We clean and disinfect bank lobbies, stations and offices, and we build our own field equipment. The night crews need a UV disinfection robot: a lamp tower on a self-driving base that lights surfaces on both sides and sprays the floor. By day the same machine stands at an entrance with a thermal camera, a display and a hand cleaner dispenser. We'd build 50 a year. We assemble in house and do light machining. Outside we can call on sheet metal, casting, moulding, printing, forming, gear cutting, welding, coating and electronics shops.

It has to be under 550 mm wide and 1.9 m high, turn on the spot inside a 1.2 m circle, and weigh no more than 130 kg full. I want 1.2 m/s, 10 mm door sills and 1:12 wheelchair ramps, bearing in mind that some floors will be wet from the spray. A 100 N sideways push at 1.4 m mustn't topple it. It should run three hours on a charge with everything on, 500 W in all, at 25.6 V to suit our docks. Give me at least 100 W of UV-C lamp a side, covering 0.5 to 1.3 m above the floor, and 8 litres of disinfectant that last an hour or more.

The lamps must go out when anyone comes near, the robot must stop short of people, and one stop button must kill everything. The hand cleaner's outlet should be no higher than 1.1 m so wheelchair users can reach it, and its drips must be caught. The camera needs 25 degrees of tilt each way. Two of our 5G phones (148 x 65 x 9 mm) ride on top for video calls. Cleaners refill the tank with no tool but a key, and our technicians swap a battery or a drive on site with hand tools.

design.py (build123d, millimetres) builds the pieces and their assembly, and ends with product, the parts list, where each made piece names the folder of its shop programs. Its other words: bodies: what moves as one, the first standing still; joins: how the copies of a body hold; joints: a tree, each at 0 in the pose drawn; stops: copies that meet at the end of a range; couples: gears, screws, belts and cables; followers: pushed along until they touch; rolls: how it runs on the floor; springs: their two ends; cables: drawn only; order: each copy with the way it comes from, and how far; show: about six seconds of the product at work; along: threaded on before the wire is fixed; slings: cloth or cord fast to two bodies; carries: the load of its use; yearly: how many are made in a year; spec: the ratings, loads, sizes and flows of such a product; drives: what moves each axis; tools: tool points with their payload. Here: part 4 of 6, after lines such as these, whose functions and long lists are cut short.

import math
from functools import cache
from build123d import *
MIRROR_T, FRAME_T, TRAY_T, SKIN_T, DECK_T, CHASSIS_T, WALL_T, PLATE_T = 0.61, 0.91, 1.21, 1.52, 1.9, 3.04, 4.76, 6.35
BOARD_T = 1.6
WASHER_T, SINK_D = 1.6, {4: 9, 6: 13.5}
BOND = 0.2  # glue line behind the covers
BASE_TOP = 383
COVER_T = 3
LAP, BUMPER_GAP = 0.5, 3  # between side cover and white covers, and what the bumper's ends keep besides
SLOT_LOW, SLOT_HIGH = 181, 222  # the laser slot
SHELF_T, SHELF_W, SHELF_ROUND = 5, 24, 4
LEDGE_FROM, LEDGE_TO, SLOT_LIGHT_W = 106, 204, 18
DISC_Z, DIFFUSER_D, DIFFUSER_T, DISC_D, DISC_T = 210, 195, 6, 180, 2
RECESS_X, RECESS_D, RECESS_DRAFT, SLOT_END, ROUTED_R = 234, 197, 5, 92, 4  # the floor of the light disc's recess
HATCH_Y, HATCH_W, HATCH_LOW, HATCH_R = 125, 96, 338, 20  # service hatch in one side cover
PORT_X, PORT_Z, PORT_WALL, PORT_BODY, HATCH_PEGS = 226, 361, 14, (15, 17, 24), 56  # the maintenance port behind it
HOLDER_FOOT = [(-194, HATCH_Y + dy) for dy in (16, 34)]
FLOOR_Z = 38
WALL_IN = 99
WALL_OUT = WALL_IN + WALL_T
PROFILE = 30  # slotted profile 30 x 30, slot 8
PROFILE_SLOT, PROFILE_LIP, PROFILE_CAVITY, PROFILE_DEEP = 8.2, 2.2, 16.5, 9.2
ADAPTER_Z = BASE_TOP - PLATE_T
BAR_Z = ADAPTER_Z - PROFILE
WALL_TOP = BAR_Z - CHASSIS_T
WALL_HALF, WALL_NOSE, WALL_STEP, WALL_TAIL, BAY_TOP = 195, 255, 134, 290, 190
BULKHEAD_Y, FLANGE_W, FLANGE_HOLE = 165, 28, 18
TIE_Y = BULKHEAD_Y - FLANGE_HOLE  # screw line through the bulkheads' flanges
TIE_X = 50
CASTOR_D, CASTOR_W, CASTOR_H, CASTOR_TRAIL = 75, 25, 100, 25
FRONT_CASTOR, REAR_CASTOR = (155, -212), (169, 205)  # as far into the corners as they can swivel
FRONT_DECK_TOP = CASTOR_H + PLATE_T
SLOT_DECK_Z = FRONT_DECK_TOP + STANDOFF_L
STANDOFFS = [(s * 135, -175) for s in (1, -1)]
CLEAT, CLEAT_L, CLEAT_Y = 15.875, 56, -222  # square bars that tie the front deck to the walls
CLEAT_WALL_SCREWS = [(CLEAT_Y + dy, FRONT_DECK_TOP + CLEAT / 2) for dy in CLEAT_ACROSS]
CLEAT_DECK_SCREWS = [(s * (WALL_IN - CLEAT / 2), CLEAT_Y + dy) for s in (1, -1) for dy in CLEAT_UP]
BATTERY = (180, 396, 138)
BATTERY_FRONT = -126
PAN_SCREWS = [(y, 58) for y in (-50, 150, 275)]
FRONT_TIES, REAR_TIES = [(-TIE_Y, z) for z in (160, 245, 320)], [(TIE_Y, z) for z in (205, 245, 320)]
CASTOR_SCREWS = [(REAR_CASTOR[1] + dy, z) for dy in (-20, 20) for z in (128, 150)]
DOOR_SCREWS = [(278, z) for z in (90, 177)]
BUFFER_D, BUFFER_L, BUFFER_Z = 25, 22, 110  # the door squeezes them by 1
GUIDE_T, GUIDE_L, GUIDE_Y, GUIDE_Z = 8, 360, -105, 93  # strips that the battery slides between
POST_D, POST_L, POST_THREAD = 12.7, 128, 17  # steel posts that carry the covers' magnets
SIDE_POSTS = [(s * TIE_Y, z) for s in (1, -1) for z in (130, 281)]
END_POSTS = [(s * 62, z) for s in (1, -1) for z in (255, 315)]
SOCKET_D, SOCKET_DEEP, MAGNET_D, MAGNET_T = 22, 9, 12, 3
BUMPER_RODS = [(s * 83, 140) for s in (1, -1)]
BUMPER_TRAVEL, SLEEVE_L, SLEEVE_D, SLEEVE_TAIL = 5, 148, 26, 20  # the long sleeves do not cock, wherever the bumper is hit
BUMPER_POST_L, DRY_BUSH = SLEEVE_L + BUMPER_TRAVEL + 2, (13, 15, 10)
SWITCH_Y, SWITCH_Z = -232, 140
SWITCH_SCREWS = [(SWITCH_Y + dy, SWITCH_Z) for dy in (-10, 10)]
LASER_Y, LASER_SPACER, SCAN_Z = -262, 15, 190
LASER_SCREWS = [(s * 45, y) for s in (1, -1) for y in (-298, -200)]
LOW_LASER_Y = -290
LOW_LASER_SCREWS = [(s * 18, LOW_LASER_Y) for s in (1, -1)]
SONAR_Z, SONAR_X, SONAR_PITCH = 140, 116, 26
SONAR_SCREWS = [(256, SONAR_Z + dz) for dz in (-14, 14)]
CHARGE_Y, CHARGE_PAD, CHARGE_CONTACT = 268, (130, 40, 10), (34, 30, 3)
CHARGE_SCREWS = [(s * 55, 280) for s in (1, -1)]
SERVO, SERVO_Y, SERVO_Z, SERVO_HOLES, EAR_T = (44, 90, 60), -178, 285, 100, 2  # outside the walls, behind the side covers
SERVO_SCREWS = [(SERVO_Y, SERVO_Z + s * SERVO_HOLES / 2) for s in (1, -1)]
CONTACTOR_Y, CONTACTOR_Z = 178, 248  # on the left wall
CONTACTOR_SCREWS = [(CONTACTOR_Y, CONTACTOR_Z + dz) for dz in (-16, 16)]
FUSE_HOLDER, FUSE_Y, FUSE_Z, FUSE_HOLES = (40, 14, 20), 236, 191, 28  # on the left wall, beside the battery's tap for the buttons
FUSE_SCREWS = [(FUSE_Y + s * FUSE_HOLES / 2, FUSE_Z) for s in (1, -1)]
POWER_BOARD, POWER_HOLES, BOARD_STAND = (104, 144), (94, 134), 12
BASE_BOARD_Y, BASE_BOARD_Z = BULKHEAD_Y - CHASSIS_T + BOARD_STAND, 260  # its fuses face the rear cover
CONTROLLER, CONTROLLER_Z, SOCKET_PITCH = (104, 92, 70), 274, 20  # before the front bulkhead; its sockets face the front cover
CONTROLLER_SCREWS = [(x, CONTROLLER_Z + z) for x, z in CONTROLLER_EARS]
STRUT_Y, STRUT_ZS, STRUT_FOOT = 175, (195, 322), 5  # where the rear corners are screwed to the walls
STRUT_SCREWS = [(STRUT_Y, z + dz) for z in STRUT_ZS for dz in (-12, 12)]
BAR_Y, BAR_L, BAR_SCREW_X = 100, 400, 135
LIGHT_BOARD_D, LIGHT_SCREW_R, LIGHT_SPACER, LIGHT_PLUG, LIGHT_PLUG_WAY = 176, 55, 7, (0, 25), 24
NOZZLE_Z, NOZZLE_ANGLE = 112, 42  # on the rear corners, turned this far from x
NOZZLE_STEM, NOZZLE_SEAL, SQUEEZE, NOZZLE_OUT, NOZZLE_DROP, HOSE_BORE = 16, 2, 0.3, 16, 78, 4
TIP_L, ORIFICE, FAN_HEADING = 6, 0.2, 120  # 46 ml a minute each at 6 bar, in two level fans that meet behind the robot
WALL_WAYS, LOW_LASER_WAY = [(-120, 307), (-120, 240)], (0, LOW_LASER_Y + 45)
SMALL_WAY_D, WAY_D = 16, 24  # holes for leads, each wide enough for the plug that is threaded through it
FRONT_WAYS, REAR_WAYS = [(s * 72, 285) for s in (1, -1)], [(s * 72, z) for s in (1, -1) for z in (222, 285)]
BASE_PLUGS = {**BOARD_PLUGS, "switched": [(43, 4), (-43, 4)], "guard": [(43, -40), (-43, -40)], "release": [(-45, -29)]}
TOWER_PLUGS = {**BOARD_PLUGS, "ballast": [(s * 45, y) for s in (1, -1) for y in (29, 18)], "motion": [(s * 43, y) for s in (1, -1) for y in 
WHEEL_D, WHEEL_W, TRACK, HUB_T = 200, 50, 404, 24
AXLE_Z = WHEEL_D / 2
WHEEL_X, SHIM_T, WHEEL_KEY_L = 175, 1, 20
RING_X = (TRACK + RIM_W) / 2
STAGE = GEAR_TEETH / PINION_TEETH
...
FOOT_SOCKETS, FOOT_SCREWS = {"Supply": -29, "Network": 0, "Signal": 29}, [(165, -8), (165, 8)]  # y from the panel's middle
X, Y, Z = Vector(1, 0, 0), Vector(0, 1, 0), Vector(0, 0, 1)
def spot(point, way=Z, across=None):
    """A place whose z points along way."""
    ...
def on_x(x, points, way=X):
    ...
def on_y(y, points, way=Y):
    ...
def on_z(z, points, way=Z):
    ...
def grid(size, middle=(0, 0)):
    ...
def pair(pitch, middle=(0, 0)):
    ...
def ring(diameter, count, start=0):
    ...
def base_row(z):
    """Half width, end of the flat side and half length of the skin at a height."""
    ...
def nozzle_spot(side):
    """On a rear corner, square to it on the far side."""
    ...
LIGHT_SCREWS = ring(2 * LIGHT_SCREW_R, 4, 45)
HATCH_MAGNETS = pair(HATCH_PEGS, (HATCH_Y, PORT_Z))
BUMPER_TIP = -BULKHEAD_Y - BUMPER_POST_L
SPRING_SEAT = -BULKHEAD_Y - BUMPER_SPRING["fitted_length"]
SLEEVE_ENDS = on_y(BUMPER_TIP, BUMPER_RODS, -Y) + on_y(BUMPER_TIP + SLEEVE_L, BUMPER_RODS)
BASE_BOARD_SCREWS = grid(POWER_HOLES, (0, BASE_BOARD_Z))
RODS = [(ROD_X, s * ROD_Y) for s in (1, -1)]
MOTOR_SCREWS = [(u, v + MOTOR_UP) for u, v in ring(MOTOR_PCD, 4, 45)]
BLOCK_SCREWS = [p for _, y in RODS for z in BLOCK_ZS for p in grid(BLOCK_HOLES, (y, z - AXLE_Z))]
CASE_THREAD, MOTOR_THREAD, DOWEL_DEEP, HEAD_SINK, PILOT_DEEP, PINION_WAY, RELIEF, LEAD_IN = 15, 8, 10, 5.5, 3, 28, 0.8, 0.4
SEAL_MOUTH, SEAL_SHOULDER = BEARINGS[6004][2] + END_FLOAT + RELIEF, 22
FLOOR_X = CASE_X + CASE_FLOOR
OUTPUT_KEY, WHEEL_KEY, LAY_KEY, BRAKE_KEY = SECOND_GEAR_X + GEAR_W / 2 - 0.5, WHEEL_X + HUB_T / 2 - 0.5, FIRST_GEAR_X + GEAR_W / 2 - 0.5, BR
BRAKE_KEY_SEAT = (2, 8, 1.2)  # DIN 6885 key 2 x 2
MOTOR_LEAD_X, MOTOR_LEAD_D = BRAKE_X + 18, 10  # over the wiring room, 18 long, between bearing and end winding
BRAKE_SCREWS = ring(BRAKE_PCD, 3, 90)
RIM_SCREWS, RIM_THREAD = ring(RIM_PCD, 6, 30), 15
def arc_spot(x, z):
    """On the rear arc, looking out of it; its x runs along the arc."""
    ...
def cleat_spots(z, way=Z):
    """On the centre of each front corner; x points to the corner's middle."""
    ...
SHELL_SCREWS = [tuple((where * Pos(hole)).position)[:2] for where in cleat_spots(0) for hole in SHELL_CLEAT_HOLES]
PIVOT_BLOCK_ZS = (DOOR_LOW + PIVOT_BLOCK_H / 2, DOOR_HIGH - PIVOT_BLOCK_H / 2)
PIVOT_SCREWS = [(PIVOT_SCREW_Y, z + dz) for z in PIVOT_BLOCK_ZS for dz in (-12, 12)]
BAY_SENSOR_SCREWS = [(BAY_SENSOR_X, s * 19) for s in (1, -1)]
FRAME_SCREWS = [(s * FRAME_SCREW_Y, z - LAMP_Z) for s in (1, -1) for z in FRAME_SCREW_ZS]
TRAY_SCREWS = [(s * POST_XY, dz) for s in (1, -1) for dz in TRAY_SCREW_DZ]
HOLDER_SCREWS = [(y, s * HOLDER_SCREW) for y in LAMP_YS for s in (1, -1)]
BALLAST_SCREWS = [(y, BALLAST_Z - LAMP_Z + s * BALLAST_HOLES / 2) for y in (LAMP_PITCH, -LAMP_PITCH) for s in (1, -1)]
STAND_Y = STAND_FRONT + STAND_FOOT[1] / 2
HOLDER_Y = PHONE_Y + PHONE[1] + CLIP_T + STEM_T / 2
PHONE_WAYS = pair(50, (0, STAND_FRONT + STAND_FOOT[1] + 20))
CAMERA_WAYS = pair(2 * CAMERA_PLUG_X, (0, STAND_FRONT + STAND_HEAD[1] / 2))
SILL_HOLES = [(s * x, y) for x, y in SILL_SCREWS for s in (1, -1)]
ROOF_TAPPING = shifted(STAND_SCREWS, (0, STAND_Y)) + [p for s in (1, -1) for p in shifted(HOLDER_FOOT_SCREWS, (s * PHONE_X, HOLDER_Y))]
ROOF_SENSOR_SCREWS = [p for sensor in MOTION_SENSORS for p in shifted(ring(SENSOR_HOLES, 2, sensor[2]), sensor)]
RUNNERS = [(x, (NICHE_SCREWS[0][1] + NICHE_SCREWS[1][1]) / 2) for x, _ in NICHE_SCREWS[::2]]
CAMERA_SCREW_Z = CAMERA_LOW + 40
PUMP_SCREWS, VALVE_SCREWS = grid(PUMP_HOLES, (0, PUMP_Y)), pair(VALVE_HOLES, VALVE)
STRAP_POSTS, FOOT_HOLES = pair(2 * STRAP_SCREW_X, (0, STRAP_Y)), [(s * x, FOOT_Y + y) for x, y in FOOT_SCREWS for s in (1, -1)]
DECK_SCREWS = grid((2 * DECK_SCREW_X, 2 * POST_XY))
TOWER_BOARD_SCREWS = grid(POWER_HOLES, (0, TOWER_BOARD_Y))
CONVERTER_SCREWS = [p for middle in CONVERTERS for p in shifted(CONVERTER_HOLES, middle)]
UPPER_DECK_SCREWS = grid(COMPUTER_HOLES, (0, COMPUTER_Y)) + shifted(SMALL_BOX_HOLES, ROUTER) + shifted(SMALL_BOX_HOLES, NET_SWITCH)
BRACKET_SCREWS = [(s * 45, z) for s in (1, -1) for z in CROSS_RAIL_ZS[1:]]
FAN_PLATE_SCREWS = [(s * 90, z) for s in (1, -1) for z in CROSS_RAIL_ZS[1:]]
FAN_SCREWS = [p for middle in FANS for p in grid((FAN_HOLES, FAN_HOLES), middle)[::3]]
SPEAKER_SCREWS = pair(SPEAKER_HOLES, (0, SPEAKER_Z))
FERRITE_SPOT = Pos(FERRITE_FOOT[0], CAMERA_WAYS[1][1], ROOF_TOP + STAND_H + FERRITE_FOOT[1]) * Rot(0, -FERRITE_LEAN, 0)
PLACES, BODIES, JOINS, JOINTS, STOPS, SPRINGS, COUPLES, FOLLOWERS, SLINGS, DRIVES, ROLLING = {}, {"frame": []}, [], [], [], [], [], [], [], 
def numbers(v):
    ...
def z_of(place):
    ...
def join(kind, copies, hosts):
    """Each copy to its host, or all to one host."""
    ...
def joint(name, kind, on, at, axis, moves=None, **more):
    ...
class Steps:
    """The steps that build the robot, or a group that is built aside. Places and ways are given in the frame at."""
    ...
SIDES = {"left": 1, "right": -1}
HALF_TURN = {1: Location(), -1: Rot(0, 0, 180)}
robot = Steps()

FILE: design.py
def build_chassis():
    """Walls, pan, bulkheads and what they carry. Gives the pan, the walls, the switches' plungers and the posts by name."""
    pan = Steps("battery pan")
    floor = pan.put("Battery pan")
    for s in (1, -1):
        pan.clinch(5, on_x(s * (WALL_IN - CHASSIS_T), PAN_SCREWS, X * -s), floor)
    pad = spot((0, CHARGE_Y, FLOOR_Z), -Z)
    pan.unit([("Charging pad", pad), *[("Charging contact", pad * Pos(x, y, CHARGE_PAD[2])) for x, y in pair(48)]], -Z, 30)
    pan.screws("Countersunk", 4, 10, on_z(FLOOR_Z + CHASSIS_T, CHARGE_SCREWS))
    robot.add(pan, Z, 50)

    bulkheads, posts = {}, {}
    for end, s, ties in (("front", 1, FRONT_TIES), ("rear", -1, REAR_TIES)):
        group = bulkheads[end] = Steps(f"{end} bulkhead", HALF_TURN[s])
        sheet = group.put(f"{end.title()} bulkhead", [Pos(0, -BULKHEAD_Y, 0)])
        for side in (1, -1):
            group.clinch(5, on_x(side * (WALL_IN - CHASSIS_T), [(-TIE_Y, z) for _, z in ties], X * -side), sheet)
        group.clinch(5, on_z(WALL_TOP - CHASSIS_T, pair(2 * TIE_X, (0, -TIE_Y)), -Z), sheet)
        group.bushes(WAY_D, on_y(-BULKHEAD_Y, FRONT_WAYS if end == "front" else REAR_WAYS, -Y), sheet)
        if end == "front":
            group.clinch(5, on_z(FRONT_DECK_TOP + CHASSIS_T, pair(2 * TIE_X, (0, -TIE_Y))), sheet)
            group.clinch(4, on_y(CHASSIS_T - BULKHEAD_Y, CONTROLLER_SCREWS), sheet)
        else:
            join("press", group.put("Board standoff", on_y(CHASSIS_T - BULKHEAD_Y, BASE_BOARD_SCREWS, -Y), Y, 15), sheet)
        posts[end] = group.posts(on_y(-BULKHEAD_Y, END_POSTS, -Y))
        group.screws("Button", 6, 16, on_y(CHASSIS_T - BULKHEAD_Y, END_POSTS))

    walls, plungers = [], []
    for side, s in SIDES.items():
        group, out = Steps(f"{side} wall"), X * s
        wall = group.put("Side wall", on_x(min(s * WALL_IN, s * WALL_OUT), [(0, 0)]))
        walls += wall
        for d, points in ((6, MODULE_SCREWS + CASTOR_SCREWS), (5, STRUT_SCREWS), (4, SERVO_SCREWS)):
            group.clinch(d, on_x(s * WALL_IN, points, -out), wall)
        join("press", group.put("Module stud", on_x(s * WALL_IN, MODULE_STUDS, out), -out, 27), wall)
        group.bushes(WAY_D, on_x(s * WALL_OUT, WALL_WAYS, out), wall)
        group.put("Castor bracket", [Pos(s * WALL_OUT, REAR_CASTOR[1], CASTOR_H) * HALF_TURN[s]], out)
        group.locked_screws("Button", 6, 16, on_x(s * (WALL_OUT + WALL_T), CASTOR_SCREWS, out))
        group.put("Deck cleat", [spot((s * (WALL_IN - CLEAT / 2), CLEAT_Y, FRONT_DECK_TOP + CLEAT / 2), Y)], -out)
        group.screws("Button", 5, 12, on_x(s * WALL_OUT, CLEAT_WALL_SCREWS, out))
        join("glue", group.put("Battery guide", [Pos(s * WALL_IN, GUIDE_Y, GUIDE_Z + GUIDE_T * (s < 0)) * Rot(0, 90 - 90 * s, 0)], -out), wall)
        if s > 0:
            group.put("Contactor", [spot((WALL_OUT, CONTACTOR_Y, CONTACTOR_Z), X, Z)])
            group.screws("Button", 4, 12, on_x(WALL_IN, CONTACTOR_SCREWS, -X))
            group.put("Fuse holder", [spot((WALL_IN, FUSE_Y, FUSE_Z), -X, -Y)])
            group.screws("Button", 4, 12, on_x(WALL_OUT, FUSE_SCREWS))
        group.castor(f"rear {side} castor", s * REAR_CASTOR[0], REAR_CASTOR[1], CASTOR_H + WALL_T)
        group.put("Sonar pair", [Pos(s * SONAR_X, 0, SONAR_Z) * Rot(0, 90 - 90 * s, 0)], Y, 70)
        tip = Vector(s * (WALL_OUT + 9.5), -WALL_NOSE - BUMPER_TRAVEL, SWITCH_Z)
        plungers.append(group.unit([("Bumper switch", spot((s * WALL_OUT, SWITCH_Y, SWITCH_Z), out, -Y)), ("Switch plunger", spot(tip + Y * 14, -Y), f"{side} plunger")], out, 30)[1])
        joint(f"{side} plunger", "slide", "frame", tip, Y, range=[0, BUMPER_TRAVEL + 1])
        group.screws("Button", 4, 10, on_x(s * WALL_IN, SONAR_SCREWS + SWITCH_SCREWS, -out))
        if s < 0:
            for bulkhead in bulkheads.values():
                robot.add(bulkhead, -X, 220)
                robot.screws("Button", 5, 12, on_x(WALL_OUT, FRONT_TIES if bulkhead is bulkheads["front"] else REAR_TIES))
        robot.add(group, out, 40)
        robot.screws("Button", 5, 12, on_x(s * WALL_OUT, PAN_SCREWS + (FRONT_TIES + REAR_TIES) * (s < 0), out))
    for side, s in SIDES.items():
        posts[side] = robot.posts(on_x(s * WALL_OUT, SIDE_POSTS, X * s))
        robot.screws("Button", 6, 20, [spot((s * (WALL_IN - CHASSIS_T * (z > BAY_TOP)), y, z), X * -s) for y, z in SIDE_POSTS[:2]], then=[-Y * 60, Z * 240])
        robot.screws("Button", 6, 20, [spot((s * (WALL_IN - CHASSIS_T), y, z), X * -s) for y, z in SIDE_POSTS[2:]], then=[Y * 60, Z * 240])
    return floor, walls, plungers, posts


def build_front(walls, plungers):
    """Front deck with castors and lasers, and the sprung bumper."""
    deck = Steps("front deck")
    deck.bushes(WAY_D, on_z(CASTOR_H, [LOW_LASER_WAY], -Z), deck.put("Front deck", [Pos(0, 0, CASTOR_H)]))
    for side, s in SIDES.items():
        deck.castor(f"front {side} castor", s * FRONT_CASTOR[0], FRONT_CASTOR[1], FRONT_DECK_TOP)
    deck.put("Low laser", on_z(CASTOR_H, [(0, LOW_LASER_Y)], -Z))
    deck.screws("Button", 4, 12, on_z(FRONT_DECK_TOP, LOW_LASER_SCREWS))
    deck.put("Laser spacer", on_z(FRONT_DECK_TOP, LASER_SCREWS))
    deck.put("Safety laser", on_z(FRONT_DECK_TOP + LASER_SPACER, [(0, LASER_Y)]))
    deck.screws("Cap", 5, 30, on_z(CASTOR_H, LASER_SCREWS, -Z))
    deck.put("Deck standoff", on_z(FRONT_DECK_TOP, STANDOFFS))
    deck.screws("Button", 5, 16, on_z(CASTOR_H, STANDOFFS, -Z))
    robot.add(deck, -Z, 140)
    robot.screws("Button", 5, 12, on_z(CASTOR_H, pair(2 * TIE_X, (0, -TIE_Y)), -Z))
    robot.screws("Button", 5, 16, on_z(CASTOR_H, CLEAT_DECK_SCREWS, -Z))
    robot.put("Slot deck", [Pos(0, 0, SLOT_DECK_Z)], Z, 60)
    robot.screws("Button", 5, 12, on_z(SLOT_DECK_Z + DECK_T, STANDOFFS))

    bumper, tip = Steps("bumper", body="bumper"), BUMPER_TIP
    carrier = bumper.put("Bumper carrier")
    join("glue", bumper.put("Dry bush", [end * Pos(0, 0, -DRY_BUSH[2]) for end in SLEEVE_ENDS], travel=35), carrier)
    bumper.put("Bumper post", on_y(-BULKHEAD_Y, BUMPER_RODS, -Y), Y, BUMPER_POST_L, "frame")
    washers = bumper.put("Large washer", on_y(tip, BUMPER_RODS, -Y), travel=60, body="frame")
    bumper.put("Button screw M6x12", on_y(tip - WASHER_T, BUMPER_RODS, -Y), travel=60, body="frame")
    skin = bumper.put("Bumper", way=-Y, travel=140)
    join("glue", carrier + bumper.put("Notch lip", way=Y, travel=140) + bumper.put("Bumper shelf", [Pos(0, 0, SLOT_LOW - SHELF_T)]), skin)
    for name, (x, z) in zip(bumper.put("Bumper spring", on_y(SPRING_SEAT, BUMPER_RODS), travel=60, body="frame"), BUMPER_RODS):
        SPRINGS.append({"copy": name, "from": ["frame", [x, -BULKHEAD_Y, z]], "to": ["bumper", [x, SPRING_SEAT, z]]})
    robot.add(bumper, -Y, 200)
    robot.screws("Button", 6, 16, on_y(CHASSIS_T - BULKHEAD_Y, BUMPER_RODS))
    joint("bumper", "slide", "frame", (0, tip, BUMPER_RODS[0][1]), Y, range=[0, BUMPER_TRAVEL])
    STOPS.extend([{"joint": "bumper", "at": 0, "between": [carrier[0], washers[0]]}, {"joint": "bumper", "at": BUMPER_TRAVEL, "between": [carrier[0], walls[0]]}])
    FOLLOWERS.extend({"joint": f"{side} plunger", "between": [plunger, carrier[0]], "toward": -1} for side, plunger in zip(SIDES, plungers))


def build_drive(side, s):
    """One drive module, built aside and hung on its wall. Its screws are set with thread locker and its lid on flange sealant, which are not listed"""
    carriage, wheel, lay, rotor = [f"{side} {part}" for part in ("suspension", "wheel", "lay shaft", "rotor")]
    axle, middle, top = AXLE_Z, AXLE_Z + CENTRES, AXLE_Z + MOTOR_UP

    def group(name, body=carriage):
        return Steps(f"{side} {name}", HALF_TURN[s], body)

    def shaft_at(x, z, way=X):
        """On a shaft's axis; the lay shaft's keys point up, so that its teeth stand in the others' gaps."""
        return spot((x, 0, z), way, Z if z == middle else Y)

    def keyed(steps, piece, z, radius, x, deep, shaft, body):
        out = Z if z == middle else Y
        join("press", steps.put(piece, [spot(Vector(x, 0, z) + out * (radius - deep), out, X)], travel=10, body=body), shaft)

    def on_case(x, points, way=X):
        return on_x(x, [(y, z + axle) for y, z in points], way)

    armature = group("armature")
    motor_shaft = armature.put("Motor shaft", [shaft_at(0, top)], body=rotor)
    magnets = armature.put("Rotor", [shaft_at(STACK_X - 2, top)], travel=75, body=rotor)
    join("glue", magnets, motor_shaft)
    armature.bearing(6001, shaft_at(BRAKE_X + 2, top), motor_shaft, -X, rotor, 60)
    keyed(armature, "Brake key", top, TAIL_D / 2, BRAKE_KEY, BRAKE_KEY_SEAT[2], motor_shaft, rotor)

    motor = group("motor")
    housing = motor.put("Motor housing", [shaft_at(0, top)])
    stator = motor.unit([("Stator", shaft_at(STACK_X, top)), ("Windings", shaft_at(STACK_X, top))], X, 30)[:1]
    join("glue", stator, housing)
    join("press", motor.put("Cord grip", [spot((MOTOR_LEAD_X, 0, top + MOTOR_BODY / 2))], travel=10), housing)  # the stator's leads are drawn out through its hole first; it snaps in round them
    motor.add(armature, X, 90)

    lay_set = group("lay set")
    lay_shaft = lay_set.put("Lay shaft", [shaft_at(0, middle)], body=lay)
    keyed(lay_set, "Gear key", middle, SEAT_D / 2, LAY_KEY, KEY_DEEP, lay_shaft, lay)
    first_gear = lay_set.put("Gear", [shaft_at(FIRST_GEAR_X, middle)], -X, body=lay)
    join("press", first_gear, lay_shaft)
    lay_set.bearing(6001, shaft_at(FLOOR_X - 8, middle), lay_shaft, -X, lay)
    lay_set.bearing(6001, shaft_at(LID_X, middle), lay_shaft, X, lay)

    output_set = group("output set")
    output = output_set.put("Output shaft", [shaft_at(0, axle)], body=wheel)
    keyed(output_set, "Gear key", axle, SEAT_D / 2, OUTPUT_KEY, KEY_DEEP, output, wheel)
    second_gear = output_set.put("Gear", [shaft_at(SECOND_GEAR_X, axle)], -X, 45, wheel)
    join("press", second_gear, output)
    output_set.bearing(6002, shaft_at(FLOOR_X - 9, axle), output, -X, wheel)
    output_set.bearing(6004, shaft_at(LID_X, axle), output, X, wheel, 45)

    gears = group("gear train")
    gears.add(lay_set, X, 60)
    gears.add(output_set, -Z, 60)

    box = group("gearbox")
    gear_case = box.put("Gear case", on_case(CASE_X, [(0, 0)]))
    join("press", box.put("Dowel 5x26", on_case(LID_X - DOWEL_DEEP, CASE_DOWELS)) + box.put("Input seal", [shaft_at(CASE_X + INPUT_SEAL[2], top, -X)]), gear_case)  # the dowels clock the lid before it meets a bearing
    box.add(motor, -X, 60)
    box.screws("Cap", 4, 12, on_case(CASE_X - MOTOR_FLANGE_T, MOTOR_SCREWS, -X))
    box.add(gears, X, 60)
    box.bearing(6001, shaft_at(LID_X, top), motor_shaft, X, rotor)  # the bare tail stands on the anvil and the case hangs free; brake and encoder follow the lid
    cover = group("gear lid")
    lid = cover.put("Gear lid", on_case(LID_X, [(0, 0)]))
    join("press", cover.put("Shaft seal", [shaft_at(LID_X + SEAL_MOUTH, axle)], -X), lid)
    box.add(cover, X, 45)
    box.screws("Cap", 5, 25, on_case(LID_X + LID_T - HEAD_SINK, CASE_SCREWS))
    brake = spot((BRAKE_X, 0, top), -X, -Y)
    box.unit([("Brake body", brake), ("Brake disc", spot((BRAKE_X, 0, top), -X, Z), rotor)], -X, 50)
    box.screws("Cap", 3, 40, [brake * Pos(u, v, BRAKE_L) for u, v in BRAKE_SCREWS])
    encoder = brake * Pos(0, 0, BRAKE_L)
    join("glue", box.unit([("Encoder body", encoder), ("Encoder disc", encoder, rotor)], -X, 20)[1:], motor_shaft)  # the set screw in its hub holds the disc
    box.screws("Cap", 3, 20, [encoder * Pos(u, v, ENCODER_L) for u, v in pair(ENCODER_PCD)])
    blocks = box.put("Bush block", [spot((LID_X, y, z), -X, Y) for _, y in RODS for z in BLOCK_ZS])
    guides = box.put("Guide rod", on_z(ROD_LOW, RODS), travel=150, body="frame")
    box.screws("Cap", 5, 20, on_case(LID_X + LID_T - HEAD_SINK, BLOCK_SCREWS))  # tightened with the rods in, which line the blocks up
    box.put("Lifting stud", on_z(axle + CASE_TOP - LIFT_THREAD, [LIFT_STUD]), travel=15)
    low_stops = box.put("Droop stop", on_z(ROD_LOW, RODS), -Z, 10, "frame")
    seats = box.put("Washer M12", on_z(BLOCK_TOP, RODS), travel=110)
    high_stops = box.put("Bump stop", on_z(SPRING_FOOT + BUMP, RODS), travel=110, body="frame")
    join("press", low_stops + high_stops, guides)

    module, face = group("drive module", "frame"), WALL_OUT + CHASSIS_T
    module.clinch(5, on_x(WALL_OUT, BRIDGE_SCREWS, -X), module.put("Module bracket", [Pos(WALL_OUT, 0, 0)]))
    module.add(box, [Z * 2, X * 140])
    springs = module.put("Suspension spring", on_z(SPRING_FOOT, RODS), travel=120)
    module.put("Rod bridge", travel=40)
    module.locked_screws("Cap", 6, 25, on_z(ROD_TOP + CHASSIS_T, RODS) + on_z(ROD_LOW - CHASSIS_T, RODS, -Z))  # with the wheel drooped, the upper ones bite while the springs are still free
    module.screws("Button", 5, 10, on_x(face + CHASSIS_T, BRIDGE_SCREWS))
    module.put("Nyloc nut M6", on_z(ROD_TOP + CHASSIS_T + DROOP + 2, [LIFT_STUD]), travel=12, body=carriage)
    module.put("Shim ring", [shaft_at(WHEEL_X - SHIM_T, axle)], body=wheel)
    keyed(module, "Wheel key", axle, SEAT_D / 2, WHEEL_KEY, KEY_DEEP, output, wheel)
    rim, ring_seat = group("wheel", wheel), shaft_at(RING_X, axle)
    hub = rim.put("Wheel hub", [shaft_at(WHEEL_X, axle)])
    tyre = rim.put("Tyre", [shaft_at(TRACK / 2, axle)], travel=60)
    join("press", tyre, hub)
    rim.put("Rim ring", [ring_seat])
    rim.screws("Button", 5, 16, [ring_seat * Pos(u, v, CHASSIS_T) for u, v in RIM_SCREWS])
    module.add(rim, X, 30)
    module.put("Axle washer", [shaft_at(WHEEL_X + HUB_T, axle)], travel=40, body=wheel)
    module.locked_screws("Cap", 6, 20, [shaft_at(WHEEL_X + HUB_T + WALL_T, axle)], wheel)

    out = X * s
    robot.add(module, out, 160)
    robot.put("Washer M6", on_x(s * (face + CHASSIS_T), MODULE_STUDS, out) + on_x(s * face, MODULE_SCREWS, out), travel=15)
    robot.put("Nyloc nut M6", on_x(s * (face + CHASSIS_T + WASHER_T), MODULE_STUDS, out), travel=15)
    robot.locked_screws("Cap", 6, 16, on_x(s * (face + WASHER_T), MODULE_SCREWS, out))

    joint(carriage, "slide", "frame", (s * ROD_X, 0, sum(BLOCK_ZS) / 2), Z, range=[-DROOP, BUMP])  # the wheel drops into dips and rises over sills
    joint(wheel, "hinge", carriage, (s * TRACK / 2, 0, axle), X)
    joint(lay, "hinge", carriage, (s * ROD_X, 0, middle), X)
    joint(rotor, "hinge", carriage, (s * STACK_X, 0, top), X)
    STOPS.extend([{"joint": carriage, "at": -DROOP, "between": [blocks[0], low_stops[0]]}, {"joint": carriage, "at": BUMP, "between": [seats[0], high_stops[0]]}])
    SPRINGS.extend({"copy": name, "from": [carriage, numbers(module.point(*p, SPRING_FOOT))], "to": ["frame", numbers(module.point(*p, ROD_TOP))]} for name, p in zip(springs, RODS))
    COUPLES.extend([{"follows": lay, "drive": wheel, "ratio": -STAGE, "between": lay_shaft + second_gear}, {"follows": rotor, "drive": lay, "ratio": -STAGE, "between": motor_shaft + first_gear}])
    gain = (STAGE * MESH_EFFICIENCY) ** 2
    DRIVES.append({"joint": wheel, "by": stator + magnets, "rated": round(MOTOR_TORQUE * gain, 1), "peak": round(MOTOR_PEAK * gain, 1), "speed": 6 * MOTOR_RPM / STAGE ** 2, "brake": True})
    ROLLING.insert(0, [wheel, tyre[0]])


def build_base_electrics():
    for s in SIDES.values():
        robot.put("Servo drive", [spot((s * WALL_OUT, SERVO_Y, SERVO_Z), X * s, Y * s)])
        robot.screws("Button", 4, 10, on_x(s * (WALL_OUT + EAR_T), SERVO_SCREWS, X * s))
    robot.put("Base controller", on_y(-BULKHEAD_Y, [(0, CONTROLLER_Z)], -Y), travel=200)
    robot.screws("Button", 4, 8, on_y(-BULKHEAD_Y - EAR_T, CONTROLLER_SCREWS, -Y))
    robot.put("Power board", [spot((0, BASE_BOARD_Y, BASE_BOARD_Z), Y, -X)], travel=140)
    robot.screws("Button", 3, 8, on_y(BASE_BOARD_Y + BOARD_T, BASE_BOARD_SCREWS))


def build_base_top(pan):
    """Top deck, battery and its door. Gives the magnets that hold the hatch."""
    deck = Steps("top deck")
    deck.bushes(SMALL_WAY_D, on_z(BAR_Z, HOSE_WAYS), deck.put("Top deck", [Pos(0, 0, WALL_TOP)]))
    for y in (BAR_Y, -BAR_Y):
        deck.put("Load bar", on_x(-BAR_L / 2, [(y, BAR_Z + PROFILE / 2)]), Z)
        deck.slot_nuts(on_z(BAR_Z, pair(2 * BAR_SCREW_X, (0, y)), -Z)[::-1] + on_z(ADAPTER_Z, [p for p in ADAPTER_SCREWS if p[1] == y]), X, BAR_L)
    deck.screws("Button", 6, 10, on_z(WALL_TOP, grid((2 * BAR_SCREW_X, 2 * BAR_Y)), -Z))
    holder = deck.put("Port holder")
    deck.tapping(on_z(WALL_TOP, HOLDER_FOOT, -Z), "Long tapping screw")
    catches = deck.put("Magnet", on_x(SOCKET_DEEP + MAGNET_T - PORT_X, HATCH_MAGNETS, -X), travel=15)
    join("glue", catches + deck.put("Service port", on_x(-PORT_X, [(HATCH_Y, PORT_Z)], -X)), holder)
    robot.add(deck, Z, 60)
    robot.screws("Button", 5, 10, on_z(BAR_Z, grid((2 * TIE_X, 2 * TIE_Y))))

    join("rests", robot.put("Battery", [Pos(0, BATTERY_FRONT + BATTERY[1] / 2, FLOOR_Z + CHASSIS_T)], Y, 440), pan)
    door = Steps("battery door")
    sheet = door.put("Battery door")
    for s in (1, -1):
        door.clinch(5, on_x(s * (WALL_IN - DECK_T), DOOR_SCREWS, X * -s), sheet)
    join("glue", door.put("Battery buffer", on_y(WALL_TAIL + 1, pair(110, (0, BUFFER_Z)), -Y)), sheet)
    robot.add(door, Y, 40)
    for s in (1, -1):
        robot.screws("Thumb", 5, 10, on_x(s * WALL_OUT, DOOR_SCREWS, X * s))
    return catches


def build_corners():
    for side, s in SIDES.items():
        group, where = Steps(f"{side} corner"), nozzle_spot(s)
        skin = group.put(f"{side.title()} corner")
        join("glue", group.put(f"{side.title()} strut", way=-z_of(where), travel=60), skin)
        inside = where * Pos(0, 0, -COVER_T) * Rot(180, 0, 0)  # the hollow face squeezes this washer's rim
        nozzle, heading = where * Pos(0, 0, NOZZLE_SEAL - SQUEEZE), math.radians(FAN_HEADING - NOZZLE_ANGLE)
        group.put("Nozzle washer", [where * Pos(0, 0, -SQUEEZE)])
        group.unit([("Nozzle", nozzle), ("Nozzle tip", nozzle * spot((NOZZLE_DROP - TIP_L, 0, NOZZLE_OUT), X, Vector(0, s * math.sin(heading), math.cos(heading))))], z_of(where), 30)
        group.put("Nozzle washer", [inside], travel=15)
        group.put("Nozzle nut", [inside * Pos(0, 0, NOZZLE_SEAL)], travel=15)
        robot.add(group, X * s, 150)
        robot.screws("Button", 5, 16, on_x(s * (WALL_OUT + STRUT_FOOT), STRUT_SCREWS, X * s))


def build_covers(posts, catches):
    """They go on last, when every lead is plugged."""
    def magnets(group, spots, carrier, on):
        names = group.put("Magnet", spots, -z_of(spots[0]), 15)
        join("glue", names, carrier)
        join("magnet", names, on)

    for end, s in (("front", -1), ("rear", 1)):
        group = Steps(f"{end} cover")
        skin = group.put(f"{end.title()} cover")
        carrier = group.put("End carrier", [HALF_TURN[s]], Y * -s, 140)
        join("glue", carrier, skin)
        magnets(group, on_y(s * (BULKHEAD_Y + POST_L), [(-s * x, z) for x, z in END_POSTS], Y * s), carrier, posts[end])
        robot.add(group, Y * s, 150)

    for side, s in SIDES.items():
        group, out = Steps(f"{side} cover"), X * s
        skin = group.put(f"{side.title()} cover")
        lower = Vector(0, *SIDE_POSTS[0])
        sockets = group.put("Magnet socket", [Pos(0, y, z) * HALF_TURN[s] * Rot(180 * (z > DISC_Z), 0, 0) * Pos(-lower) for y, z in SIDE_POSTS], -out)
        magnets(group, on_x(s * (WALL_OUT + POST_L), SIDE_POSTS, out), sockets, posts[side])
        board = HALF_TURN[s] * spot((RECESS_X, 0, DISC_Z), X)
        group.put("Light board", [board])
        group.put("Light spacer", [board * Pos(u, v, BOARD_T) for u, v in LIGHT_SCREWS])
        light = Steps(f"{side} diffuser", board * Pos(0, 0, BOARD_T + LIGHT_SPACER))
        diffuser = light.put("Diffuser")
        join("press", light.put("Insert", on_z(0, LIGHT_SCREWS, -Z), travel=8), diffuser)  # set with heat
        group.add(light, out, 30)
        group.screws("Button", 3, 16, on_x(s * (RECESS_X - COVER_T), [(y, DISC_Z + z) for y, z in LIGHT_SCREWS], -out))
        join("glue", group.put("Light disc", [board * Pos(0, 0, BOARD_T + LIGHT_SPACER + DIFFUSER_T)]), diffuser)
        ledges = [Pos(s * (min(base_row(z)[0], base_row(z + SHELF_T)[0]) + LAP - BOND), -(LEDGE_FROM + LEDGE_TO) / 2, z) * HALF_TURN[s] for z in (SLOT_LOW - SHELF_T, SLOT_HIGH)]
        shelves = group.put("Slot ledge", ledges, -out)
        join("glue", sockets + shelves, skin)
        join("glue", group.put("Slot light", on_y(-LEDGE_FROM, [(ledges[0].position.X - s * (SLOT_LIGHT_W / 2 - 2), (SLOT_LOW + SLOT_HIGH - BOND) / 2)], -Y), out), shelves)
        robot.add(group, out, 60)

    hatch = Steps("service hatch")
    magnets(hatch, on_x(SOCKET_DEEP - PORT_X, HATCH_MAGNETS, -X), hatch.put("Service hatch"), catches)
    robot.add(hatch, -X, 40)


def foot_spot(s, kind):
    """Under a foot panel's shelf."""
    return spot((s * FOOT_SOCKET_X, FOOT_Y + FOOT_SOCKETS[kind], BASE_TOP + FOOT_PANEL[2] - DECK_T), -Z, Y * -s)


def build_tower_frame():
    frame = Steps("tower frame")
    plate = frame.put("Adapter plate", [Pos(0, 0, ADAPTER_Z)])
    join("press", frame.put("Dowel 6x20", on_z(ADAPTER_Z, [PIVOT])), plate)
    join("press", frame.put("Hose grommet", on_z(BASE_TOP, HOSE_WAYS), travel=10), plate)
    sockets = []
    for side, s in SIDES.items():
        panel = Steps(f"{side} foot panel")
        sheet = panel.put("Foot panel", [Pos(0, FOOT_Y, BASE_TOP) * HALF_TURN[s]])
        sockets += panel.sockets([(kind, foot_spot(s, kind)) for kind in FOOT_SOCKETS if s > 0 or kind != "Network"], sheet)
        frame.add(panel, Z, 30)
    frame.screws("Button", 4, 8, on_z(BASE_TOP + DECK_T, FOOT_HOLES))
    corners = grid((2 * POST_XY, 2 * POST_XY))
    frame.put("Tower post", on_z(BASE_TOP, corners))
    frame.screws("Cap", 8, 25, on_z(ADAPTER_Z, corners, -Z))
    for level, (cross, side) in enumerate(zip(CROSS_RAIL_ZS, SIDE_RAIL_ZS)):
        for s in (1, -1):
            rail = Steps(f"side rail {level + 1} {'left' if s > 0 else 'right'}")
            rail.put("Tower rail", on_y(-RAIL_L / 2, [(s * POST_XY, side)]))
            rail.screws("Button", 8, 20, [spot((s * POST_XY, e * (RAIL_L / 2 + PROFILE_LIP), side), Y * e) for e in (1, -1)])
            frame.add(rail, Z, ROOF_Z - side + 20)
        for s in (1, -1):
            rail = Steps(f"cross rail {level + 1} {'rear' if s > 0 else 'front'}")
            rail.put("Tower rail", on_x(-RAIL_L / 2, [(s * POST_XY, cross)]))
            across = [x for x, z in (FAN_PLATE_SCREWS if s > 0 else BRACKET_SCREWS) if z == cross] + [JAMB_SCREW_X, -JAMB_SCREW_X] * (s > 0)
            rail.slot_nuts(on_y(s * POST_FACE, [(x, cross) for x in sorted(across)], Y * s), X, RAIL_L)
            if level < 2:
                rail.slot_nuts(on_z(cross + PROFILE / 2, [(x, s * POST_XY) for x in (-DECK_SCREW_X, DECK_SCREW_X)]), X, RAIL_L)
            if (level, s) == (1, -1):
                rail.slot_nuts(on_z(cross - PROFILE / 2, NICHE_STAY_SCREWS[::-1], -Z), X, RAIL_L)
            rail.screws("Button", 8, 20, [spot((e * (RAIL_L / 2 + PROFILE_LIP), s * POST_XY, cross), X * e) for e in (1, -1)])
            frame.add(rail, Z, ROOF_Z - cross + 20)
    for side, s in SIDES.items():
        frame.slot_nuts(on_x(s * POST_FACE, [(y, LAMP_Z + dz) for y, dz in TRAY_SCREWS], X * s), Z, ROOF_Z - BASE_TOP)
        frame.add(sill(f"{side} sill", HALF_TURN[s] * Pos(0, 0, BASE_TOP)), X * s, 70)
    frame.screws("Button", 4, 12, on_z(ADAPTER_Z, SILL_HOLES, -Z))
    robot.add(frame, Z, 40)
    robot.screws("Countersunk", 6, 14, on_z(BASE_TOP, ADAPTER_SCREWS))
    join("glue", robot.put("Trunk sleeve", [spot((x, y, BASE_TOP), Z, Y * -math.copysign(1, x)) for x, y in TRUNK_WAYS], travel=50), plate)
    robot.plugs(sockets)


def sill(name, at):
    group = Steps(name, at)
    group.clinch(4, on_z(SKIN_T, SILL_SCREWS), group.put("Sill"))
    return group


def header(name, at):
    group = Steps(name, at)
    sheet = group.put("Header")
    group.clinch(4, on_z(SKIN_T, SILL_SCREWS) + on_z(SILL_H - SKIN_T, BAY_SENSOR_SCREWS, -Z), sheet)
    group.put("Bay sensor", on_z(SILL_H, [(BAY_SENSOR_X, 0)]))
    group.screws("Button", 4, 8, on_z(SILL_H + EAR_T, BAY_SENSOR_SCREWS))
    join("glue", group.put("Loom clip", on_z(SILL_H - SKIN_T, [(LOOM_X + 2 * LOOM_PITCH, s * LOOM_CLIP_Y) for s in (1, -1)], -Z), travel=10), sheet)
    return group


def build_spray():
    robot.put("Drip pan", [Pos(0, 0, BASE_TOP)], travel=60)
    robot.put("Drain outlet", on_z(BASE_TOP + DRIP_T, [DRAIN]), travel=DRAIN_STEM + DRIP_H)
    robot.put("Drain nut", on_z(ADAPTER_Z, [DRAIN], -Z), [-Z * 28, Y * 60])
    robot.put("Pan seal", on_z(BASE_TOP + DRIP_T, PUMP_SCREWS + VALVE_SCREWS))
    robot.put("Spray valve", [Pos(*VALVE, PUMP_Z) * HALF_TURN[-1]])
    robot.screws("Button", 4, 16, on_z(PUMP_Z + 3, VALVE_SCREWS))
    robot.put("Pump", on_z(PUMP_Z, [(0, PUMP_Y)]))
    robot.screws("Button", 4, 16, on_z(PUMP_Z + 6, PUMP_SCREWS))


def build_tank():
    """It goes in through the doorway, as it does after each filling. The strap is tilted to pass the open door."""
    robot.put("Strap post", on_z(BASE_TOP, STRAP_POSTS))
    robot.screws("Cap", 5, 16, on_z(ADAPTER_Z, STRAP_POSTS, -Z), then=[Y * 120])
    tank = Steps("tank")
    tank.put("Tank", [Pos(0, TANK_Y, BASE_TOP + DRIP_T)])
    tank.put("Tank cap", on_z(NECK_Z, [LANCE]), travel=TANK[2] + 20)
    tank.put("Filler cap", on_z(NECK_Z, [FILLER]))
    robot.add(tank, [Z * DRIP_H, Y * 300])
    top = BASE_TOP + STRAP_TOP
    strap = Steps("tank strap", Pos(0, STRAP_Y, top))
    band = strap.put("Tank strap")
    join("glue", strap.put("Strap pad", on_z(0, pair(150), -Z)), band)
    robot.add(strap, [Z * 10, Y * 200], turn={"at": [-STRAP_SCREW_X - STRAP_PAD[1] / 2, STRAP_Y, top], "axis": [0, -1, 0], "angle": 30})
    robot.screws("Thumb", 5, 10, on_z(top + CHASSIS_T, STRAP_POSTS[:1]), then=[-X * 40, Y * 200])
    robot.screws("Thumb", 5, 10, on_z(top + CHASSIS_T, STRAP_POSTS[1:]), then=[Y * 200])


def roof_spot(name):
    """On the face of the fan plate that looks at the door."""
    return spot((ROOF_SOCKETS[name][1], POST_FACE + DECK_T, LOOM_Z), Y, -X)

def build_decks():
    """Gives the sockets for the roof's plugs."""
    lower, top = Steps("lower deck"), LOWER_DECK_Z + DECK_T
    sheet = lower.put("Lower deck", [Pos(0, 0, LOWER_DECK_Z)])
    lower.clinch(4, on_z(LOWER_DECK_Z, NICHE_SCREWS, -Z), sheet)
    join("glue", lower.put("Trunk collar", on_z(top, DECK_WAYS)), sheet)
    join("press", lower.put("Board standoff", on_z(LOWER_DECK_Z, TOWER_BOARD_SCREWS), -Z, 15), sheet)
    lower.put("Lamp board", on_z(LOWER_DECK_Z + BOARD_STAND, [(0, TOWER_BOARD_Y)]))
    lower.screws("Button", 3, 8, on_z(LOWER_DECK_Z + BOARD_STAND + BOARD_T, TOWER_BOARD_SCREWS))
    lower.put("Converter", on_z(top, CONVERTERS))
    lower.screws("Button", 4, 8, on_z(LOWER_DECK_Z, CONVERTER_SCREWS, -Z))
    robot.add(lower, [Z * 10, -Y * 400])
    robot.screws("Button", 6, 10, on_z(top, DECK_SCREWS[::2]), then=[Y * 200])
    robot.screws("Button", 6, 10, on_z(top, DECK_SCREWS[1::2]), then=[-Y * 200])

    upper, top = Steps("upper deck"), UPPER_DECK_Z + DECK_T
    sheet = upper.put("Upper deck", [Pos(0, 0, UPPER_DECK_Z)])
    join("glue", upper.put("Deck collar", on_z(top, [(0, DECK_SLOT_Y)])), sheet)
    for piece, middle in (("Computer", (0, COMPUTER_Y)), ("Router", ROUTER), ("Network switch", NET_SWITCH)):
        upper.put(piece, on_z(top, [middle]))
    upper.screws("Button", 4, 8, on_z(UPPER_DECK_Z, UPPER_DECK_SCREWS, -Z))
    robot.add(upper, [Z * 10, Y * 400])
    robot.screws("Button", 6, 10, on_z(top, DECK_SCREWS[::2]), then=[Y * 200])
    robot.screws("Button", 6, 10, on_z(top, DECK_SCREWS[1::2]), then=[-Y * 200])

    back = DISPLAY_Y + DISPLAY[2]
    display, face = Steps("display"), spot((0, back, DISPLAY_Z), -Y)
    display.unit([("Display", face), ("Display glass", face * Pos(0, 0, DISPLAY[2] - 1))], -Y, 30)
    for s in (1, -1):
        edge = DISPLAY_Z + s * DISPLAY[1] / 2
        display.put("Display ledge", [Pos(0, 0, min(edge, edge + s * SKIN_T))], Z * s)
        display.screws("Button", 4, 8, on_z(edge + s * SKIN_T, pair(2 * LEDGE_SCREW_X, (0, DISPLAY_Y + DISPLAY[2] / 2)), Z * s))
    display.put("Display bracket", way=Y)
    display.screws("Button", 4, 10, on_y(back + DECK_T, grid((VESA, VESA), (0, DISPLAY_Z))))
    robot.add(display, -Y, 40)
    robot.screws("Button", 6, 10, on_y(-POST_FACE - DECK_T, BRACKET_SCREWS, -Y))

    fans, back = Steps("fan plate"), POST_FACE + DECK_T
    sheet = fans.put("Fan plate", [spot((0, back, 0), -Y)])
    fans.clinch(4, on_y(POST_FACE, FAN_SCREWS, -Y), sheet)
    fans.bushes(WAY_D, on_y(back, FAN_WAYS), sheet)
    sockets = fans.sockets([(kind, roof_spot(name)) for name, (kind, _) in ROOF_SOCKETS.items()], sheet)
    fans.put("Fan", on_y(back, FANS))
    fans.put("Fan guard", on_y(back + FAN_T, FANS))
    fans.screws("Cap", 4, 35, on_y(back + FAN_T + GUARD_T, FAN_SCREWS))
    fans.put("Speaker", on_y(back, [(0, SPEAKER_Z)]))
    fans.screws("Button", 4, 10, on_y(POST_FACE, SPEAKER_SCREWS, -Y))
    robot.add(fans, Y, 40)
    robot.screws("Button", 6, 10, on_y(back, FAN_PLATE_SCREWS))
    return sockets


def build_niche():
    """Gives the niche, and the magnets that hold the tray in."""
    stay = Steps("niche stay")
    stay.clinch(4, on_y(NICHE_BACK + SKIN_T + CHASSIS_T, [NICHE_BACK_SCREW]), stay.put("Niche stay"))
    robot.add(stay, -Y, 160)
    robot.screws("Button", 6, 10, on_z(UPPER_DECK_Z - PROFILE - CHASSIS_T, NICHE_STAY_SCREWS, -Z))
    niche = robot.put("Dispenser niche", way=-Y, travel=140)
    robot.screws("Button", 4, 8, on_y(NICHE_BACK, [NICHE_BACK_SCREW], -Y), then=[-Y * 200])
    robot.put("Tray runner", [Pos(x, y, NICHE_LOW) * HALF_TURN[s] for (x, y), s in zip(RUNNERS, (1, -1))], -Y, 140)
    robot.screws("Button", 4, 12, on_z(NICHE_LOW + RUNNER_FOOT, NICHE_SCREWS), then=[Z * RUNNER[2], -Y * 200])
    catches = robot.put("Magnet", on_y(NICHE_BACK, TRAY_MAGNETS, -Y), travel=140)
    join("glue", catches, niche)
    return niche, catches


def build_dispenser(niche, catches):
    drawer = Steps("dispenser drawer", body="drawer")
    drawer.put("Tray slide", [Pos(0, 0, SLIDE_Z)])
    tray = drawer.put("Drip tray")
    drawer.screws("Button", 4, 6, on_z(SLIDE_TOP + TRAY_WALL, SLIDE_SCREWS))
    magnets = drawer.put("Magnet", on_y(TRAY_BACK - MAGNET_T, TRAY_MAGNETS), travel=10)
    join("glue", magnets, tray)
    join("rests", drawer.unit([(f"Dispenser {part}", Location()) for part in ("body", "head", "spout")], Z, 30)[:1], tray)
    robot.add(drawer, -Y, 300)
    heads = robot.screws("Cap", 4, 6, on_z(SLIDE_TOP, SLIDE_STOPS), "drawer", then=[Z * 40, Y * 400])  # through the doorway
    joint("drawer", "slide", "frame", (0, RUNNERS[0][1], SLIDE_Z), -Y, range=[0, DRAWER_TRAVEL], holds_by=[magnets[0], catches[0]])
    STOPS.extend([{"joint": "drawer", "at": 0, "between": [magnets[0], catches[0]]}, {"joint": "drawer", "at": DRAWER_TRAVEL, "between": heads[:1] + niche}])


def build_lamp_bay(side, s):
    """Tray, ballasts, reflectors and holders. Gives the holders by name."""
    back = HALF_TURN[s] * spot((POST_FACE, 0, LAMP_Z), X)
    bay = Steps(f"{side} lamp tray", back)
    sheet = bay.put("Lamp tray")
    bay.clinch(4, on_z(TOWER_HALF - SKIN_T - TRAY_T - POST_FACE, FRAME_SCREWS, -Z) + on_z(0, HOLDER_SCREWS, -Z) + on_z(TRAY_T, BALLAST_SCREWS), sheet)
    bay.put("Ballast", on_z(0, pair(2 * LAMP_PITCH, (0, BALLAST_Z - LAMP_Z)), -Z))
    bay.screws("Button", 4, 8, on_z(-2, BALLAST_SCREWS, -Z))
    robot.add(bay, X * s, 100)
    robot.put("Washer M6", [back * Pos(u, v, TRAY_T) for u, v in TRAY_SCREWS], travel=60)
    robot.screws("Button", 6, 10, [back * Pos(u, v, TRAY_T + WASHER_T) for u, v in TRAY_SCREWS])
    robot.put("Reflector", [back * Pos(y, 0, TRAY_T) for y in LAMP_YS], travel=60)
    seats = [back * Pos(u, v, TRAY_T + MIRROR_T) * HALF_TURN[1 if v > 0 else -1] for u, v in HOLDER_SCREWS]
    holders = robot.put("Lamp holder", seats, travel=60)
    robot.screws("Button", 4, 8, [seat * Pos(0, 0, 3) for seat in seats])
    return holders


def build_front_skin():
    """The band is screwed to the shell, cleat on cleat. The shell stands on the adapter plate, and is pushed back until the niche's and the display's ledges fill its arc."""
    seat, skin, band = BAND_Z + BAND_PILOT, Steps("front skin"), Steps("display band")
    shell = skin.put("Front shell")
    for where in cleat_spots(BASE_TOP) + cleat_spots(seat, -Z):
        cleat = skin.put("Shell cleat", [where], -Plane(where).x_dir)
        join("glue", cleat, shell)
        skin.inserts([where * hole for hole in on_z(0, SHELL_CLEAT_HOLES, -Z)], cleat)
    ledge = Steps("niche ledge")
    rest = ledge.put("Niche ledge")
    ledge.inserts(on_z(NICHE_LOW - SKIN_T, NICHE_LEDGE_SCREWS), rest)
    skin.add(ledge, Y, 160)
    join("glue", rest, shell)
    sheet = band.put("Display band")
    for where in cleat_spots(seat):
        join("glue", band.put("Shell cleat", [where], -Plane(where).x_dir), sheet)
    skin.add(band, Z, 30)
    skin.screws("Button", 4, 16, on_z(seat + SHELL_CLEAT_FOOT, SHELL_SCREWS))
    robot.add(skin, -Y, 320)
    robot.screws("Button", 4, 12, on_z(ADAPTER_Z, SHELL_SCREWS, -Z))
    robot.screws("Button", 4, 8, on_z(NICHE_LOW, NICHE_LEDGE_SCREWS), then=[-Y * 60])


def build_rear_skin():
    """Gives the lock's keeper."""
    jambs = robot.put("Hinge corner", way=Y, travel=60)
    corner = Steps("lock corner")
    jambs += corner.put("Lock corner")
    keeper = corner.put("Lock keeper", [Pos(0, 0, LOCK_Z)], X)
    corner.tapping(on_x(-JAMB_X - SKIN_T, KEEPER_SCREWS, -X))
    robot.add(corner, Y, 60)
    robot.screws("Button", 6, 10, on_y(POST_FACE + SKIN_T, [(s * JAMB_SCREW_X, z) for s in (1, -1) for z in CROSS_RAIL_ZS if (s, z) != (-1, DOOR_STUD[1])]))
    join("clamp", robot.put("Edge strip", [Pos(JAMB_X, 0, 0), Pos(-JAMB_X - SKIN_T, 0, 0)], travel=LOOM_NOTCH[1] + 10), jambs)
    return keeper


def build_door(keeper):
    robot.put("Pivot washer", on_z(BASE_TOP, [PIVOT]))
    door, lock = Steps("service door", body="door"), arc_spot(LOCK_X, LOCK_Z)
    sheet = door.put("Service door")
    join("press", door.put("Door stud", on_x(-DOOR_HALF, [DOOR_STUD]), -X, 12), sheet)  # self-clinching: its ribbed head is not drawn
    door.put("Pivot block", [Pos(*PIVOT, z) for z in PIVOT_BLOCK_ZS], -Y)
    door.tapping(on_x(DOOR_HALF, PIVOT_SCREWS))
    door.unit([("Lock barrel", lock), ("Lock plug", lock, "lock")], z_of(lock), 40)
    door.put("Lock nut", [lock * Pos(0, 0, -SKIN_T - 3.2)], -z_of(lock), 35)
    cam = door.put("Lock cam", [lock * Pos(0, 0, -LOCK_L)], -z_of(lock), 10, "lock")
    door.screws("Button", 4, 8, [lock * Pos(0, 0, -LOCK_L - 2) * Rot(180, 0, 0)], "lock")
    robot.add(door, Z, ROOF_Z - BASE_TOP + 10)
    cord = robot.place("Check cord", Location())
    robot.steps.append({"put": [cord], "in_place": "threaded"})  # onto its stud, with the door open
    robot.screws("Button", 6, 10, on_y(POST_FACE + SKIN_T + EYE_T, [(-JAMB_SCREW_X, DOOR_STUD[1])]), then=[Y * 30, Z * 700])
    robot.put("Nyloc nut M4", on_x(SKIN_T + EYE_T - DOOR_HALF, [DOOR_STUD]), travel=10, body="door")
    SLINGS.append([cord, "frame", "door"])
    joint("door", "hinge", "frame", (*PIVOT, LOCK_Z), -Z, range=[0, DOOR_SWING], after={"lock": 90}, holds_by="hand")
    joint("lock", "hinge", "door", lock.position, z_of(lock), range=[0, 90], holds_by=cam + keeper)
    STOPS.append({"joint": "door", "at": 0, "between": sheet + keeper})


def build_roof(sockets):
    """It is wired on the bench and lowered with its leads; their plugs go in through the open door."""
    roof = Steps("roof")
    sheet = roof.put("Roof", [Pos(0, 0, ROOF_Z)])
    join("press", roof.put("Dowel 6x20", on_z(ROOF_TOP, [PIVOT], -Z)), sheet)
    roof.bushes(WAY_D, on_z(ROOF_TOP, PHONE_WAYS) + on_z(ROOF_Z, CAMERA_WAYS, -Z), sheet)
    for side, s in SIDES.items():
        roof.add(header(f"{side} header", HALF_TURN[s] * Pos(0, 0, ROOF_Z) * Rot(180, 0, 0)), -Z, 20)
    roof.screws("Button", 4, 8, on_z(ROOF_TOP, SILL_HOLES))
    stand = roof.put("Camera stand", [Pos(0, STAND_Y, ROOF_TOP)])
    roof.put("Phone post", on_z(ROOF_TOP, pair(2 * PHONE_X, (0, HOLDER_Y))))
    clips = roof.put("Phone clip", on_y(HOLDER_Y - STEM_T / 2, pair(2 * PHONE_X, (0, PHONE_Z)), -Y))
    roof.put("Camera screw", on_y(HOLDER_Y + STEM_T / 2, pair(2 * PHONE_X, (0, PHONE_Z))), travel=15)
    roof.tapping(on_z(ROOF_Z, ROOF_TAPPING, -Z), "Long tapping screw")
    roof.put("Motion sensor", [Pos(x, y, ROOF_TOP) * Rot(0, 0, heading) for x, y, heading in MOTION_SENSORS])
    roof.screws("Button", 4, 10, on_z(ROOF_Z, ROOF_SENSOR_SCREWS, -Z))
    masts = pair(2 * ANTENNA[0], (0, ANTENNA[1]))
    roof.put("Antenna", on_z(ROOF_TOP, masts))
    roof.put("Antenna nut", on_z(ROOF_Z, masts, -Z), travel=12)
    stop, under = Pos(*STOP_BUTTON, ROOF_TOP), Pos(0, 0, PANEL_T - CHASSIS_T)
    roof.unit([("Stop body", stop), ("Stop head", stop, "emergency stop")], Z, 30)
    roof.put("Stop nut", [under * stop], -Z)
    roof.put("Stop contacts", [stop], -Z)
    joint("emergency stop", "slide", "frame", stop.position + Z * ESTOP_RISE, -Z, range=[0, ESTOP_TRAVEL])
    for button, at in PUSH_BUTTONS.items():
        seat, name = Pos(*at, ROOF_TOP), f"{button.lower()} button"
        roof.unit([(f"{button} button", seat), (f"{button} cap", seat, name)], Z, 45)
        roof.put(f"{button} nut", [under * seat], -Z, 40)
        joint(name, "slide", "frame", seat.position + Z * PUSH_HEAD_H, -Z, range=[0, PUSH_TRAVEL])
    robot.add(roof, Z, 80)
    robot.screws("Button", 8, 20, on_z(ROOF_TOP, grid((2 * POST_XY, 2 * POST_XY))))
    robot.plugs(sockets)

    for s, clip in zip((1, -1), clips):
        back = spot((s * PHONE_X, PHONE_Y + PHONE[1], PHONE_Z), -Y)
        join("clamp", robot.unit([("Phone", back), ("Phone glass", back * Pos(0, 0, PHONE[1] - 0.8))], X * s, 110)[:1], [clip])
    camera, axis = Steps("camera", body="camera tilt"), Vector(0, TILT_Y, TILT_Z)
    cradle = camera.put("Camera cradle", [Pos(axis)])
    back = Pos(0, TILT_Y - BLADE_R - CRADLE_T, CAMERA_LOW)
    plugs = [("Camera plug", back * Pos(x, -CAMERA[1] / 2, 0)) for x in (CAMERA_PLUG_X, -CAMERA_PLUG_X)]
    camera.unit([("Thermal camera", back), ("Camera window", back), *plugs, ("Plug boot", plugs[0][1] * Pos(0, 0, -CAMERA_PLUG_L))], -Y, 20)
    camera.put("Camera screw", on_y(TILT_Y - BLADE_R, [(0, CAMERA_SCREW_Z)]), travel=15)
    robot.add(camera, -Y, 40)
    cheek = FORK_GAP / 2 + CHEEK_T
    robot.screws("Thumb", 5, 30, [spot(axis - X * cheek, -X)], "camera tilt")
    robot.put("Nyloc nut M5", [spot(axis + X * cheek, X)], travel=10, body="camera tilt")
    robot.put("Ferrite sleeve", [FERRITE_SPOT], Y)
    joint("camera tilt", "hinge", "frame", axis, X, range=[-TILT, TILT], holds_by=cradle + stand)
    STOPS.extend({"joint": "camera tilt", "at": end, "between": cradle + stand} for end in (-TILT, TILT))


def build_lamps(s, holders):
    face = HALF_TURN[s] * spot((TOWER_HALF, 0, LAMP_Z), X)
    robot.put("Lamp frame", [face])
    robot.screws("Button", 4, 8, [face * Pos(u, v, FRAME_T) for u, v in FRAME_SCREWS])
    tubes = robot.put("UV tube", [HALF_TURN[s] * spot((LAMP_X, y, LAMP_Z), Z, Y) for y in LAMP_YS], X * s, 50)
    join("clamp", holders, [tube for tube in tubes for _ in range(2)])


def build_robot():
    pan, walls, plungers, posts = build_chassis()
    build_front(walls, plungers)
    build_base_electrics()
    for side, s in SIDES.items():
        build_drive(side, s)
    hatch_catches = build_base_top(pan)
    build_corners()
    build_tower_frame()
    build_spray()
    sockets = build_decks()
    niche, tray_catches = build_niche()
    holders = {s: build_lamp_bay(side, s) for side, s in SIDES.items()}
    build_front_skin()
    build_dispenser(niche, tray_catches)
    keeper = build_rear_skin()
    build_tank()
    build_door(keeper)
    build_roof(sockets)
    for s in holders:
        build_lamps(s, holders[s])
    build_covers(posts, hatch_catches)


build_robot()


def copies(piece, shape):
    return [place * shape for place in PLACES[piece]]


# ================================================================ cables and hoses
RED, BLUE, YELLOW, GREY_LEAD, HOSE = "red rubber", "blue rubber", "yellow rubber", "grey rubber", "clear"
PLUG_L, LANES = 20, ring(13, 5, 90)  # room for a plug before the first bend; where the leads lie in a bush
BUTTON_TABS_Z = ROOF_TOP - PUSH_DEEP - PUSH_TAB_L
CABLES = []


def port(x, y, z, way, run=0):
    """Where a cable leaves a part, and how far it runs on beyond its first bend's own length."""
    return Vector(x, y, z), way, run


def bends(d, corners):
    """The ends of each bend along straight runs between corners, with the cable's direction there."""
    ways = [(b - a).normalized() for a, b in zip(corners, corners[1:])]
    turns = [0, *[math.tan(math.radians(u.get_angle(v)) / 2) for u, v in zip(ways, ways[1:])], 0]
    room = [0.99 * (b - a).length / max(s + t, 0.01) for a, b, s, t in zip(corners, corners[1:], turns, turns[1:])]
    points = [(corners[0], ways[0])]
    for k, corner in enumerate(corners[1:-1], 1):
        reach = turns[k] * min(6 * d, room[k - 1], room[k])
        points += [(corner - ways[k - 1] * reach, ways[k - 1]), (corner + ways[k] * reach, ways[k])]
    points.append((corners[-1], ways[-1]))
    return [p for p, q in zip(points, points[1:]) if (p[0] - q[0]).length > 1.5 or p is points[0]] + points[-1:]


def lead(d, start, end, *via, finish="black rubber", loop=()):
    """A cable from port to port; a None in via keeps that coordinate. loop: (body, point, direction) of the free length that follows, to a moving part."""
    corners = [start[0], start[0] + start[1] * (4 * d + start[2])]
    for p in via:
        corners.append(Vector(*[old if new is None else new for new, old in zip(p, corners[-1])]))
    corners += [end[0] + end[1] * (4 * d + end[2]), end[0]]
    corners = [p for p, q in zip(corners, [None, *corners]) if q is None or (p - q).length > 0.1]
    through = [("frame", *p) for p in bends(d, corners)] + list(loop)
    CABLES.append({"d": d, "finish": finish, "through": [[body, numbers(p), numbers(Vector(way).normalized())] for body, p, way in through]})


def base_plug(name, k=0, aside=0, run=16):
    u, v = BASE_PLUGS[name][k]
    return port(aside - u, BASE_BOARD_Y + BOARD_T, BASE_BOARD_Z + v, Y, run)


def tower_plug(name, k=0, aside=0, run=14):
    u, v = TOWER_PLUGS[name][k]
    return port(u + aside, TOWER_BOARD_Y + v, LOWER_DECK_Z + BOARD_STAND + BOARD_T, Z, run)


def rear_way(s, level, lane, inside=135):
    """Corners of a run forward through one of the rear bulkhead's bushes."""
    (x, z), (dx, dz) = REAR_WAYS[level], LANES[lane]
    return (s * (x + dx), None, z + dz), (None, inside, None)


def to_front(s, lane, beyond):
    """Corners of a run from the rear bay through both bulkheads, and between the motors."""
    (x, z), (dx, dz) = FRONT_WAYS[0], LANES[lane]
    return *rear_way(s, 0, lane), (s * (20 + dx), 40, z + dz), (None, -60, None), (s * (x + dx), -145, None), (None, -BULKHEAD_Y - CONTROLLER[2] - beyond, None)


def plug_end(where, aside=0, run=0):
    return port(*(where * Pos(aside, 0, SOCKET_RIM + PLUG_OUT)).position, z_of(where), run)
